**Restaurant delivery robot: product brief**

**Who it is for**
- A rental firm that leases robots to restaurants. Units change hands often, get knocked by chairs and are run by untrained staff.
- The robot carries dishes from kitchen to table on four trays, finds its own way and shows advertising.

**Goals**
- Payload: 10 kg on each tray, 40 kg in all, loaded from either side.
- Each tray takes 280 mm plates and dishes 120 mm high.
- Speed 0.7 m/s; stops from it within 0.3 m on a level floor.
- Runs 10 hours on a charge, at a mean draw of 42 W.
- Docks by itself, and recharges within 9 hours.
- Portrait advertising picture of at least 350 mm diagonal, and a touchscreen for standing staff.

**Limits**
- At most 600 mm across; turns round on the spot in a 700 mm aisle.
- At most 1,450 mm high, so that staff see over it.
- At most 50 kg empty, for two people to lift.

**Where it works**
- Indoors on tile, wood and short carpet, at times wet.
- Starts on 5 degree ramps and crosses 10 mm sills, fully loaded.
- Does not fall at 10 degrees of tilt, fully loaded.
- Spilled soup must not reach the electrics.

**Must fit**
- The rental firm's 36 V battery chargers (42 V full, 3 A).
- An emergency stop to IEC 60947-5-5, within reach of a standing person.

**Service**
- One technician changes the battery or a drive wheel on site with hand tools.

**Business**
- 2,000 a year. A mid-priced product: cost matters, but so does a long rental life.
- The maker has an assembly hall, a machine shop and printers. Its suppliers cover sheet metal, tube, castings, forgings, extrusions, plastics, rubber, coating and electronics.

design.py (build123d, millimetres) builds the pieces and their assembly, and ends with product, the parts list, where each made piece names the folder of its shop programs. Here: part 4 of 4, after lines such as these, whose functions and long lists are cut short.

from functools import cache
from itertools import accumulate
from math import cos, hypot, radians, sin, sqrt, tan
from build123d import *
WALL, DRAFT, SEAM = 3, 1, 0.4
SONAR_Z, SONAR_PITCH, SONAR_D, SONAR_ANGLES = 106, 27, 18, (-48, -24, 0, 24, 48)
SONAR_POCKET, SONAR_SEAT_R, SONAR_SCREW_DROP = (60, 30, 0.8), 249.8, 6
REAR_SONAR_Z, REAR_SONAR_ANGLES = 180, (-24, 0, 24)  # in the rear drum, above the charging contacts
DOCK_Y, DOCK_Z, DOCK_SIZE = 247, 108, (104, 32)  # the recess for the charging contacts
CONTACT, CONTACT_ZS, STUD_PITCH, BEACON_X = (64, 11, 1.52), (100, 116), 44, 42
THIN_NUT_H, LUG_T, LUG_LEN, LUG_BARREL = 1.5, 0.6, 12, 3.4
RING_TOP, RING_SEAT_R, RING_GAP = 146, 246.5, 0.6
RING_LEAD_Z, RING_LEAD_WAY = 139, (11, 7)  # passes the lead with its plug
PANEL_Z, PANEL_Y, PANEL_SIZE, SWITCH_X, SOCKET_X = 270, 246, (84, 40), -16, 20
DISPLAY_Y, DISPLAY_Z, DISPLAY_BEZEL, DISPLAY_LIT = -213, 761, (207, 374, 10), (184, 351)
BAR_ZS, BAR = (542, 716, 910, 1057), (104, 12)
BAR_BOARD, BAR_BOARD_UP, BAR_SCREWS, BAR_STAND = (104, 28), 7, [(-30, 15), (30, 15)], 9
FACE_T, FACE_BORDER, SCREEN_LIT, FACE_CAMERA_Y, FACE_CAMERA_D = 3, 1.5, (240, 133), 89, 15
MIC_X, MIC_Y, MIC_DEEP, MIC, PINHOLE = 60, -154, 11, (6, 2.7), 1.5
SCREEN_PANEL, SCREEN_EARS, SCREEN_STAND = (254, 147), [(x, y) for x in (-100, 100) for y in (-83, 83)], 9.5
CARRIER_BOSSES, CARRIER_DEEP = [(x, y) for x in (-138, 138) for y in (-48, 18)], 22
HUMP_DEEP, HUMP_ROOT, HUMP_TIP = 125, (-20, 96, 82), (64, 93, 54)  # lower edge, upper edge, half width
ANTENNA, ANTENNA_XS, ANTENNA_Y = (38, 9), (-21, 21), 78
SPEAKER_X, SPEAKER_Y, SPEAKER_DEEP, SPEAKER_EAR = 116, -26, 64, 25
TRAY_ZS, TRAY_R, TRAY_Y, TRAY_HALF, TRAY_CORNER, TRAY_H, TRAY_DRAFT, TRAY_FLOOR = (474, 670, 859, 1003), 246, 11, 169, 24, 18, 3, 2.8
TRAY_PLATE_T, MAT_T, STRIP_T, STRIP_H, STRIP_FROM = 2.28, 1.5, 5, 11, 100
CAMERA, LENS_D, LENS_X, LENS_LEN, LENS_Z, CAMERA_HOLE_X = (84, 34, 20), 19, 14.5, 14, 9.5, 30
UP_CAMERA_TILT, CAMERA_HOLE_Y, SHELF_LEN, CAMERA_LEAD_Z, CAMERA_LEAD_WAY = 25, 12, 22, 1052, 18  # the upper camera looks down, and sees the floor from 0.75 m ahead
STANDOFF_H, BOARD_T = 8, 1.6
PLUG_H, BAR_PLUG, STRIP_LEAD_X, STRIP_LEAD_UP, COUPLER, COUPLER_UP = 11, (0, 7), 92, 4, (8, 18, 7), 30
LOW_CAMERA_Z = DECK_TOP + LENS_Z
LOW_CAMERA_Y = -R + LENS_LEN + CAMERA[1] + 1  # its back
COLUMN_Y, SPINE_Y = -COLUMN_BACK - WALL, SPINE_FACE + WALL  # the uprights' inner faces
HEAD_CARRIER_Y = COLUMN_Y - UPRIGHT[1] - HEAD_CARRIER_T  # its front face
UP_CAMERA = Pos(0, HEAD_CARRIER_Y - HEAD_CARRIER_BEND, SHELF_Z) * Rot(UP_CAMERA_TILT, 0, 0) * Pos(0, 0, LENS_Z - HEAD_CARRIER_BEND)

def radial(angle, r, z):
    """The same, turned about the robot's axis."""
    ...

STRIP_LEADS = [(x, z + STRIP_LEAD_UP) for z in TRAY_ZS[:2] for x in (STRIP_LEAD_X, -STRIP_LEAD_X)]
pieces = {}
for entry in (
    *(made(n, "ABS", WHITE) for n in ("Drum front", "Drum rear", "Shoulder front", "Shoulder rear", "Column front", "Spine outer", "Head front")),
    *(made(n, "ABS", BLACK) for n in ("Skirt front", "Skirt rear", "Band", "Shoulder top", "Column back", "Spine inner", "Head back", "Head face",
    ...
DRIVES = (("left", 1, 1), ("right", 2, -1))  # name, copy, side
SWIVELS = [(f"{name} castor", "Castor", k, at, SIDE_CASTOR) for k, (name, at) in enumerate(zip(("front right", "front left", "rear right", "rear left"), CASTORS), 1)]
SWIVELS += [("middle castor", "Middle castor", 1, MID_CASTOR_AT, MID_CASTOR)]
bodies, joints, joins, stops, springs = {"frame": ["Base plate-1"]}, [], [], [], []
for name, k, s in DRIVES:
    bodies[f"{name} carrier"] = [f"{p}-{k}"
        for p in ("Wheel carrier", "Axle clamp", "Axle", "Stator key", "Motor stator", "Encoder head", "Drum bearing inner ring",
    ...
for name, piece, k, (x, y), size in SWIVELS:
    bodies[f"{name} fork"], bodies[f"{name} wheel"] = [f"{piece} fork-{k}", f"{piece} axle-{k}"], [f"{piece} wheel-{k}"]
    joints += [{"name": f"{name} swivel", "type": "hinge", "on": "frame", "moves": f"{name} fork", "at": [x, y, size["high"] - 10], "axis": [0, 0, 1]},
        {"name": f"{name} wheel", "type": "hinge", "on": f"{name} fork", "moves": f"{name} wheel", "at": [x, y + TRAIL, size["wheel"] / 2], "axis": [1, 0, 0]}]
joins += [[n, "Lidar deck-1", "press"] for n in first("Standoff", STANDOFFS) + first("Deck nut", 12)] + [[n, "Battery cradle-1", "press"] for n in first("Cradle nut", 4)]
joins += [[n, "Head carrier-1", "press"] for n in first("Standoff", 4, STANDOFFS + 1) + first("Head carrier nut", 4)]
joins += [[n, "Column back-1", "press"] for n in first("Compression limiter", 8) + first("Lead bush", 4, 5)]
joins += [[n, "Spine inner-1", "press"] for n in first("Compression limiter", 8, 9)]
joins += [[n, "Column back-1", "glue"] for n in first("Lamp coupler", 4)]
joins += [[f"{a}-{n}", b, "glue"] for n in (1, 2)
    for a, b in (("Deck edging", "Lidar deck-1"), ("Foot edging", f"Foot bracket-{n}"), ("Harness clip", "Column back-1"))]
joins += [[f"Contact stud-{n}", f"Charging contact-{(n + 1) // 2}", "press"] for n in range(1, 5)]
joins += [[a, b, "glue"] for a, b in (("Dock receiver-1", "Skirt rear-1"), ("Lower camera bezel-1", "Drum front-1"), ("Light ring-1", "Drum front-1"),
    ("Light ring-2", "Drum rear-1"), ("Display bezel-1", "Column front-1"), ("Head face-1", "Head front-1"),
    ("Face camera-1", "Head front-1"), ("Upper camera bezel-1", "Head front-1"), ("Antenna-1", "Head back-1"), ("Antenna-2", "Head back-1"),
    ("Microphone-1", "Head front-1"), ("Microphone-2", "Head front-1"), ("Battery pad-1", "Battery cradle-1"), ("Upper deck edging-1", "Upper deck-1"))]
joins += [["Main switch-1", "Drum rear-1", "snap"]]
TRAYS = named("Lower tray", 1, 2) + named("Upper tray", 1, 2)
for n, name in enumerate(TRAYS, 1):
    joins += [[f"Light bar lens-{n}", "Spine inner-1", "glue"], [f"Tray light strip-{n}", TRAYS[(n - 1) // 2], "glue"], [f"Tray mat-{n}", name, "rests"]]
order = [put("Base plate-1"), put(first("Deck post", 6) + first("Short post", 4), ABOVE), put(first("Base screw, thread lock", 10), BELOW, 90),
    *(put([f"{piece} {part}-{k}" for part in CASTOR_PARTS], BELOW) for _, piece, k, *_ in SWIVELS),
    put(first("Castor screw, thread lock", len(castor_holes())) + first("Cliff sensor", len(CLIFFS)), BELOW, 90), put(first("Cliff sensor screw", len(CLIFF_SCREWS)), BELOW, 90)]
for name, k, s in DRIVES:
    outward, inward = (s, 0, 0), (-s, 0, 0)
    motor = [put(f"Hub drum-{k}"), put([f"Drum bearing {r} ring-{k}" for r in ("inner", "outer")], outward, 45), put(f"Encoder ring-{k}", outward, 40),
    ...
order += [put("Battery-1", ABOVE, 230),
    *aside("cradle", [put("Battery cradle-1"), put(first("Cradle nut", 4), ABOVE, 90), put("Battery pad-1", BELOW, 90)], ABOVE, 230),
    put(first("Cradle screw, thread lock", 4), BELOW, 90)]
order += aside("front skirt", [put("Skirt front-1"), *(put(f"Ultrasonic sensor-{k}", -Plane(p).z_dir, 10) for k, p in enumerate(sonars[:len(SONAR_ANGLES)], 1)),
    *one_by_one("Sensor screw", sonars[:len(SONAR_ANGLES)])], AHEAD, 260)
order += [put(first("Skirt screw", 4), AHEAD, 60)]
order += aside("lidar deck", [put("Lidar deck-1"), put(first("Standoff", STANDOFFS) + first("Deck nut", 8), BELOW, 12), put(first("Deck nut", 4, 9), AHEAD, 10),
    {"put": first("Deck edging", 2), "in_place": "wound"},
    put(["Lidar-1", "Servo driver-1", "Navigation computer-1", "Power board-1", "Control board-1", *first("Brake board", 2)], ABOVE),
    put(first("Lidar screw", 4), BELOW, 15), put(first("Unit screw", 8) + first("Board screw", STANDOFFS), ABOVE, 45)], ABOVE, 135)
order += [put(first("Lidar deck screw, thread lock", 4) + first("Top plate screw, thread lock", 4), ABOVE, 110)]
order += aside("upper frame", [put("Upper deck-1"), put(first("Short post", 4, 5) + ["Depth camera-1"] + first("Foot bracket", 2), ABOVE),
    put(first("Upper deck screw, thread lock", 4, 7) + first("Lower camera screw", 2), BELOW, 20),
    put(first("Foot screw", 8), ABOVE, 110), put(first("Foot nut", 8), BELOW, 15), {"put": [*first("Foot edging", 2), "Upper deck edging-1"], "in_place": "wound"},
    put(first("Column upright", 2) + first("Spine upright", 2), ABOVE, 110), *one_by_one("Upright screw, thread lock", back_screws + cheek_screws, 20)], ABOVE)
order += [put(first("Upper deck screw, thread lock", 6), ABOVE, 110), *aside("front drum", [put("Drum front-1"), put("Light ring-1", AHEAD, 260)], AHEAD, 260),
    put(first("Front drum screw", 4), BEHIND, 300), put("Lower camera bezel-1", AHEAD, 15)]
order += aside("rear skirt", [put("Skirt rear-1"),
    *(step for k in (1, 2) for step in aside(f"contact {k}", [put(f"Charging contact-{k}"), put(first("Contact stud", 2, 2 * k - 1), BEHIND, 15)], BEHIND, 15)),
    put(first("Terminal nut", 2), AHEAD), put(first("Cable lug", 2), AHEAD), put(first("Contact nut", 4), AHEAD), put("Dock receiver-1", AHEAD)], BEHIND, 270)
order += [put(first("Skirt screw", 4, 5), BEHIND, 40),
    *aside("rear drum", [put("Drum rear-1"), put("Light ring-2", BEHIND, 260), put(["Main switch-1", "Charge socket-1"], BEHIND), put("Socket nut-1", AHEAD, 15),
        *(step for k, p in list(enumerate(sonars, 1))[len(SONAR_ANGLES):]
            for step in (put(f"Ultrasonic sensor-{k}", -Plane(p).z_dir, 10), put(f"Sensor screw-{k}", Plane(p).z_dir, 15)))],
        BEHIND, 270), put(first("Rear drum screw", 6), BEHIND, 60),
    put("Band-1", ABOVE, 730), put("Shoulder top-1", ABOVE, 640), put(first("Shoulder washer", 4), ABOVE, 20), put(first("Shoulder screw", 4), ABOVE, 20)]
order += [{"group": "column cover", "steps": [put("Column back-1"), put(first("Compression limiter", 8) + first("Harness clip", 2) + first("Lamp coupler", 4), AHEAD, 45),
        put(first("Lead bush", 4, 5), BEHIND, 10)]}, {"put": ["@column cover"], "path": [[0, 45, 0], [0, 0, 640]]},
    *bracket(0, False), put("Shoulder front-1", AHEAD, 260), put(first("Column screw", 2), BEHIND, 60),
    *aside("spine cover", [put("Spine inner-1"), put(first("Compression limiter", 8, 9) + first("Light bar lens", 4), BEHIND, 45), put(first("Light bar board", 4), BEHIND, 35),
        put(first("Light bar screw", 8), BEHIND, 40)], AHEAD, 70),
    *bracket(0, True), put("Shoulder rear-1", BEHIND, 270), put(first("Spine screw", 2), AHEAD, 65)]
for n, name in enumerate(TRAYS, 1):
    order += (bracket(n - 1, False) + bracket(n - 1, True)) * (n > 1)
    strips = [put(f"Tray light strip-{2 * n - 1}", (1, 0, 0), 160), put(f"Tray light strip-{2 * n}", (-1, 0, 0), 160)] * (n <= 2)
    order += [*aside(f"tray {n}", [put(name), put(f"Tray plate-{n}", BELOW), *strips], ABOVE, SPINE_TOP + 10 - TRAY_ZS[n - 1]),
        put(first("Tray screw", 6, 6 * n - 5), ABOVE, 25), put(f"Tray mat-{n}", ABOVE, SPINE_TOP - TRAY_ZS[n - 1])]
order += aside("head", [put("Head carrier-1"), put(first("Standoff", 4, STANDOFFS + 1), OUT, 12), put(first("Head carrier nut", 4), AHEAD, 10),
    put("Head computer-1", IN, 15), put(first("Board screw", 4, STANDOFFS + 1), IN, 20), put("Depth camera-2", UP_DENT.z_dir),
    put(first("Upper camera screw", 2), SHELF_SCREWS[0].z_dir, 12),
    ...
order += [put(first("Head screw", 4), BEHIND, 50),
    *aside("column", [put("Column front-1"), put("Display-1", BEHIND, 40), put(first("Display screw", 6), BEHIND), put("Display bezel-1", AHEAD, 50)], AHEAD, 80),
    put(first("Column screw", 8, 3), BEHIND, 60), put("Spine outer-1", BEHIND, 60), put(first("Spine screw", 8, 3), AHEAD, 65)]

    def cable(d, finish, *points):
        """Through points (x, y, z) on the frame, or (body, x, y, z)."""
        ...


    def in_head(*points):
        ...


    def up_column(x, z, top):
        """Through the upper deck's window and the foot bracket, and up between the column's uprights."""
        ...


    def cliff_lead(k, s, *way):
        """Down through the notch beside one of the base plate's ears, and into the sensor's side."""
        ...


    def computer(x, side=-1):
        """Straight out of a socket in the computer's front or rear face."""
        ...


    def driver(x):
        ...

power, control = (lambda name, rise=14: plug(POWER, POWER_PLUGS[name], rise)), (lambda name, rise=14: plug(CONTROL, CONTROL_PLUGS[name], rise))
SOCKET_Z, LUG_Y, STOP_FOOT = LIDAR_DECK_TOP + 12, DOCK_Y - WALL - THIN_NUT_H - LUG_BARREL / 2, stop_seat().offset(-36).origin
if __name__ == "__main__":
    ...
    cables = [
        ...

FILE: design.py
        cable(3.5, "black", (0, LOW_CAMERA_Y, LOW_CAMERA_Z), (0, -192, LOW_CAMERA_Z + 3), (-26, -182, 342), (-28, -162, 362), (-28, -90, 358), (-28, -58, 328), (-30, -54, 300),
            (-70, -10, 272), (-106, 24, 240), *computer(-12)[::-1]),
        cable(3, "black", *control("sonar"), (-40, 70, 280), (-80, 14, 274), (-94, 0, 240), (-94, -2, 205), (-124, -40, 182), (-146, -106, 140), (-160, -144, 114),
            tuple(radial(SONAR_ANGLES[0], SONAR_SEAT_R - 14, SONAR_Z).origin)),
        cable(3, "black", *control("rear sonar"), (-16, 158, 240), (-22, 184, 222), (-18, 208, 198), (-5, 225, 183),
            tuple(radial(180, SONAR_SEAT_R - 14, REAR_SONAR_Z).origin)),
        *(cable(2.5, "black", *(tuple(radial(a + turn, SONAR_SEAT_R - back, z).origin) for turn, back in ((3, 14), (4, 22), (12, 30), (20, 22), (21, 14))))
            for z, angles in ((SONAR_Z, SONAR_ANGLES), (REAR_SONAR_Z, [180 + a for a in REAR_SONAR_ANGLES])) for a in angles[:-1]),
        *(lead for k, s in ((1, -1), (2, 1)) for lead in (
            cliff_lead(k, s, (s * 40, 12, 276), (s * 96, -4, 262), (s * 104, -8, 232), (s * 104, -10, 200), (s * 122, -70, 170), (s * 130, -150, 125), (s * 138.5, -184, 96),
                (s * 138.5, -186, 82), (s * 130, -187, 75), (s * 100, -194, 74)),
            cliff_lead(k + 2, s, (s * 44, 24, 280), (s * 100, 2, 264), (s * 108, -2, 232), (s * 110, -6, 200), (s * 126, -66, 172), (s * 170, -98, 138),
                (s * 201, -102, 110), (s * 205.6, -101, 96), (s * 205.6, -100, 82), (s * 207.5, -96, 75), (s * 208, -87, 74)),
            cliff_lead(k + 4, s, (-18, 116, 270), (s * 6 - 8, 150, 268), (s * 30, 186, 246), (s * 62, 200, 200), (s * 80, 216, 130), (s * 81.5, 217, 96),
                (s * 81.5, 217, 82), (s * 84, 213, 75), (s * 86, 204, 74)))),
        cable(3, "black", *power("switch"), (124, 168, 274), (50, 180, 276), (18, 196, PANEL_Z), (16, 215, PANEL_Z), (-SWITCH_X, PANEL_Y - 17, PANEL_Z)),
        cable(3, "red", *power("socket"), (96, 164, 282), (10, 186, 287), (-16, 212, PANEL_Z + 3), (-SOCKET_X, PANEL_Y - 13, PANEL_Z)),

        *(cable(2.5, finish, *power("dock"), (112 + 4 * k, 168, 262 + 4 * k), (56 + 4 * k, 190, 240), (14 + 5 * k, 210, 160), (-5, 226, z + 12), (1, LUG_Y - 1.5, z + 1),
            (STUD_PITCH / 2 - LUG_LEN, LUG_Y, z))
            for k, (finish, z) in enumerate(zip(("black", "red"), CONTACT_ZS))),
        cable(2.5, "grey", *control("dock"), (16, 112, 268), (2, 156, 258), (-6, 184, 230), (-12, 192, 190), (-30, 203, 135), (-BEACON_X, 222, DOCK_Z + 3),
            (-BEACON_X, DOCK_Y - 12, DOCK_Z)),
        cable(2.5, "blue", *control("ring 2"), (18, 134, 262), (10, 168, 250), (8, 188, 222), (6, 198, 175), (0, 222, RING_LEAD_Z + 2), (0, RING_SEAT_R, RING_LEAD_Z)),
        cable(2.5, "blue", *control("ring 1"), (36, 72, 290), (78, 16, 274), (94, 2, 240), (94, 0, 205), (86, -62, 186), (36, -122, 168), (6, -190, 146),
            (0, -222, RING_LEAD_Z + 1), (0, -RING_SEAT_R, RING_LEAD_Z)),
        *(lead for k, (x, z) in enumerate(STRIP_LEADS, 1) for s, level in [(x / STRIP_LEAD_X, (k - 1) // 2)] for lead in (
            cable(1.5, "blue", *control(f"strip {k}"), (s * 30, -26, 276), (s * 43, -48 + 4 * level, 304), (s * 44, -48 + 4 * level, 326), (s * 70, -58, 344), (s * 100, -100, 356),
                (s * 104, -172, 415), *((s * (104 + 3 * level), -177, up) for up in (440, 460, z, z + COUPLER_UP + 12)), (s * 98, -174, z + COUPLER_UP + 22),
                (x, COLUMN_Y - COUPLER[2] / 2, z + COUPLER_UP + COUPLER[1] / 2)),
            cable(1.5, "blue", (x, COLUMN_Y - COUPLER[2] / 2, z + COUPLER_UP - COUPLER[1] / 2), (x, -178, z + 9), (x, -176, z + 1), (x, -171, z), (x, -165, z), (x + s * 3, -161, z),
                (s * STRIP_FROM, -160, z)))),
        *(cable(1.4, finish, *control("bars"), (x + pin + 10, 24, 282), (x + pin, -26, 292), (x + pin, -37, 308), (x + pin, -37, 324),
            *((x + pin, y, up) for y, up in ((-16, 340), (110, 368), (180, 372), (215, 395), (222, 440), (223, 465), (223, z - 12))),
            (x / 2 + pin, 221, z + 9), (pin, SPINE_Y + BAR_STAND + BOARD_T + 6, z + BAR_BOARD_UP + BAR_PLUG[1]))
            for x, z in zip((-3, 3, -9, 9), BAR_ZS) for finish, pin in (("red", 1), ("black", -1))),
        cable(3.5, "black", *power("display"), (72, 120, 290), (40, -10, 284), *up_column(22, 360, 600), (22, -184, 630),
            (22, DISPLAY_Y + WALL + SCREEN_STAND + 1.5, 645)),
        cable(4, "red", *power("head"), (58, 120, 296), (24, -14, 280), *up_column(11, 360, 1085), *in_head((11, -42, 37), (11, -27.5, 36))),
        cable(5, "blue", *computer(-36), (-128, 20, 246), (-90, -6, 280), (-30, -36, 280), *up_column(-11, 360, 1085), *in_head((-11, -42, 37), (-11, -27.5, 36))),
        cable(3.5, "yellow", *power("stop"), (96, 120, 290), (50, -8, 290), *up_column(30, 372, 1080),
            *in_head((44, -36, 56), (34, 8, 66), (12, 34, 84), (5, STOP_FOOT.Y, -STOP_FOOT.Z))),
        cable(3, "yellow", *driver(12), (14, -8, 244), (26, -24, 276), *up_column(35, 368, 1080),
            *in_head((48, -38, 56), (30, 4, 70), (2, 34, 84), (-5, STOP_FOOT.Y, -STOP_FOOT.Z))),
        cable(4, "black", (-30, DISPLAY_Y + WALL + SCREEN_STAND + 1.5, 880), (-30, -185, 892), (-32, -179, 925), (-33, -179, 950), (-33, -179, 1060), (-33, -179, 1085),
            *in_head((-33, -42, 37), (-33, -27.5, 36))),
        cable(3, "black", tuple((UP_CAMERA * Pos(0, -6, CAMERA[2] - LENS_Z)).position), (0, -207, 1047), (0, -200, CAMERA_LEAD_Z), (0, HEAD_CARRIER_Y, CAMERA_LEAD_Z + 1),
            (0, -177, 1063), (18, -171, 1090), *in_head((33, -42, 38), (33, -27.5, 36))),
        *(cable(1.2, "black", *in_head((s * MIC_X, MIC_Y, MIC_DEEP + MIC[1]), (s * (MIC_X + 3), MIC_Y + 4, 21), (s * 92, -110, 32), (s * 98, -72, 36), (s * 72, -20, 38),
            (s * 59, -10, CARRIER_DEEP + STANDOFF_H + BOARD_T))) for s in (-1, 1)),
        cable(2, "grey", *in_head((-100, -12, 14), (-99, -10, 26), (-86, 6, 36), (-72, 17, 36), (-58, 17, 36))),
        cable(2, "grey", *in_head((0, FACE_CAMERA_Y, 11), (0, 87, 22), (10, 66, 42), (36, 36, 52), (48, 22, 49), (50, 17, 40.6))),
        *(cable(1.8, "red", *in_head((s * SPEAKER_X, SPEAKER_Y, SPEAKER_DEEP - 18), (s * (SPEAKER_X - 4), SPEAKER_Y + 3, 39), (s * 85, 6, 43), (s * 70, 13, 38),
            (s * 58, 13, 37))) for s in (-1, 1)),
        *(cable(1.2, "black", *in_head((x, y, HUMP_DEEP - WALL - 1), (x, y - 1, 105), (x, 56, 60), (x, 44, 40), (x, 43, CARRIER_DEEP + STANDOFF_H + BOARD_T)))
            for x, y in ((x, ANTENNA_Y) for x in ANTENNA_XS)),
    ]

    product = {
        "name": "restaurant delivery robot",
        "yearly": 2000,
        "pieces": pieces,
        "bodies": bodies,
        "joins": joins,
        "joints": joints,
        "stops": stops,
        "springs": springs,
        "drives": [{"joint": f"{name} wheel", "by": [f"Motor stator-{k}", f"Motor rotor-{k}"], "rated": 5, "peak": 10, "speed": 573, "brake": False}
            for name, k, _ in DRIVES],
        "rolls": {"along": [0, -1, 0],
            "wheels": [[f"{name} wheel", f"Tyre-{k}"] for name, k, _ in DRIVES] + [[f"{name} wheel", f"{piece} wheel-{k}"] for name, piece, k, *_ in SWIVELS]},
        "tools": [{"on": name, "at": [0, TRAY_Y, z + TRAY_PLATE_T + TRAY_FLOOR], "payload_kg": 10} for name, z in zip(TRAYS, TRAY_ZS)],
        "carries": [{"on": [name], "newtons": 100} for name in TRAYS],
        "cables": cables,
        "order": order,
        "show": [
            {"move": {"roll": 900}, "seconds": 2},
            {"light": True, "seconds": 1},
            {"move": {f"{name} swivel": 180 for name, *_ in SWIVELS}, "seconds": 0.7},
            {"move": {"roll": 0}, "seconds": 2},
        ],
        # The watts are the mean draw at the battery: computers and sensors 19, screens at half 4.5, lights at a sixth 3.5, relays and control 2.5, all through
        #   converters of 87%, and 8 for the driver and for driving a third of the time. 461 Wh give 10 h and leave 9% to reach the dock.
        # The controller starts at 0.1 m/s2, and reverses only to dock. It goes faster than 0.35 m/s only onto level floor that the upper camera has seen; below that
        #   speed the cliff sensors alone stop it before an edge.
        "spec": {"size": [500, 500, 1300], "grams": 38000, "volts": 36, "watts": 42, "run_hours": 10},
    }
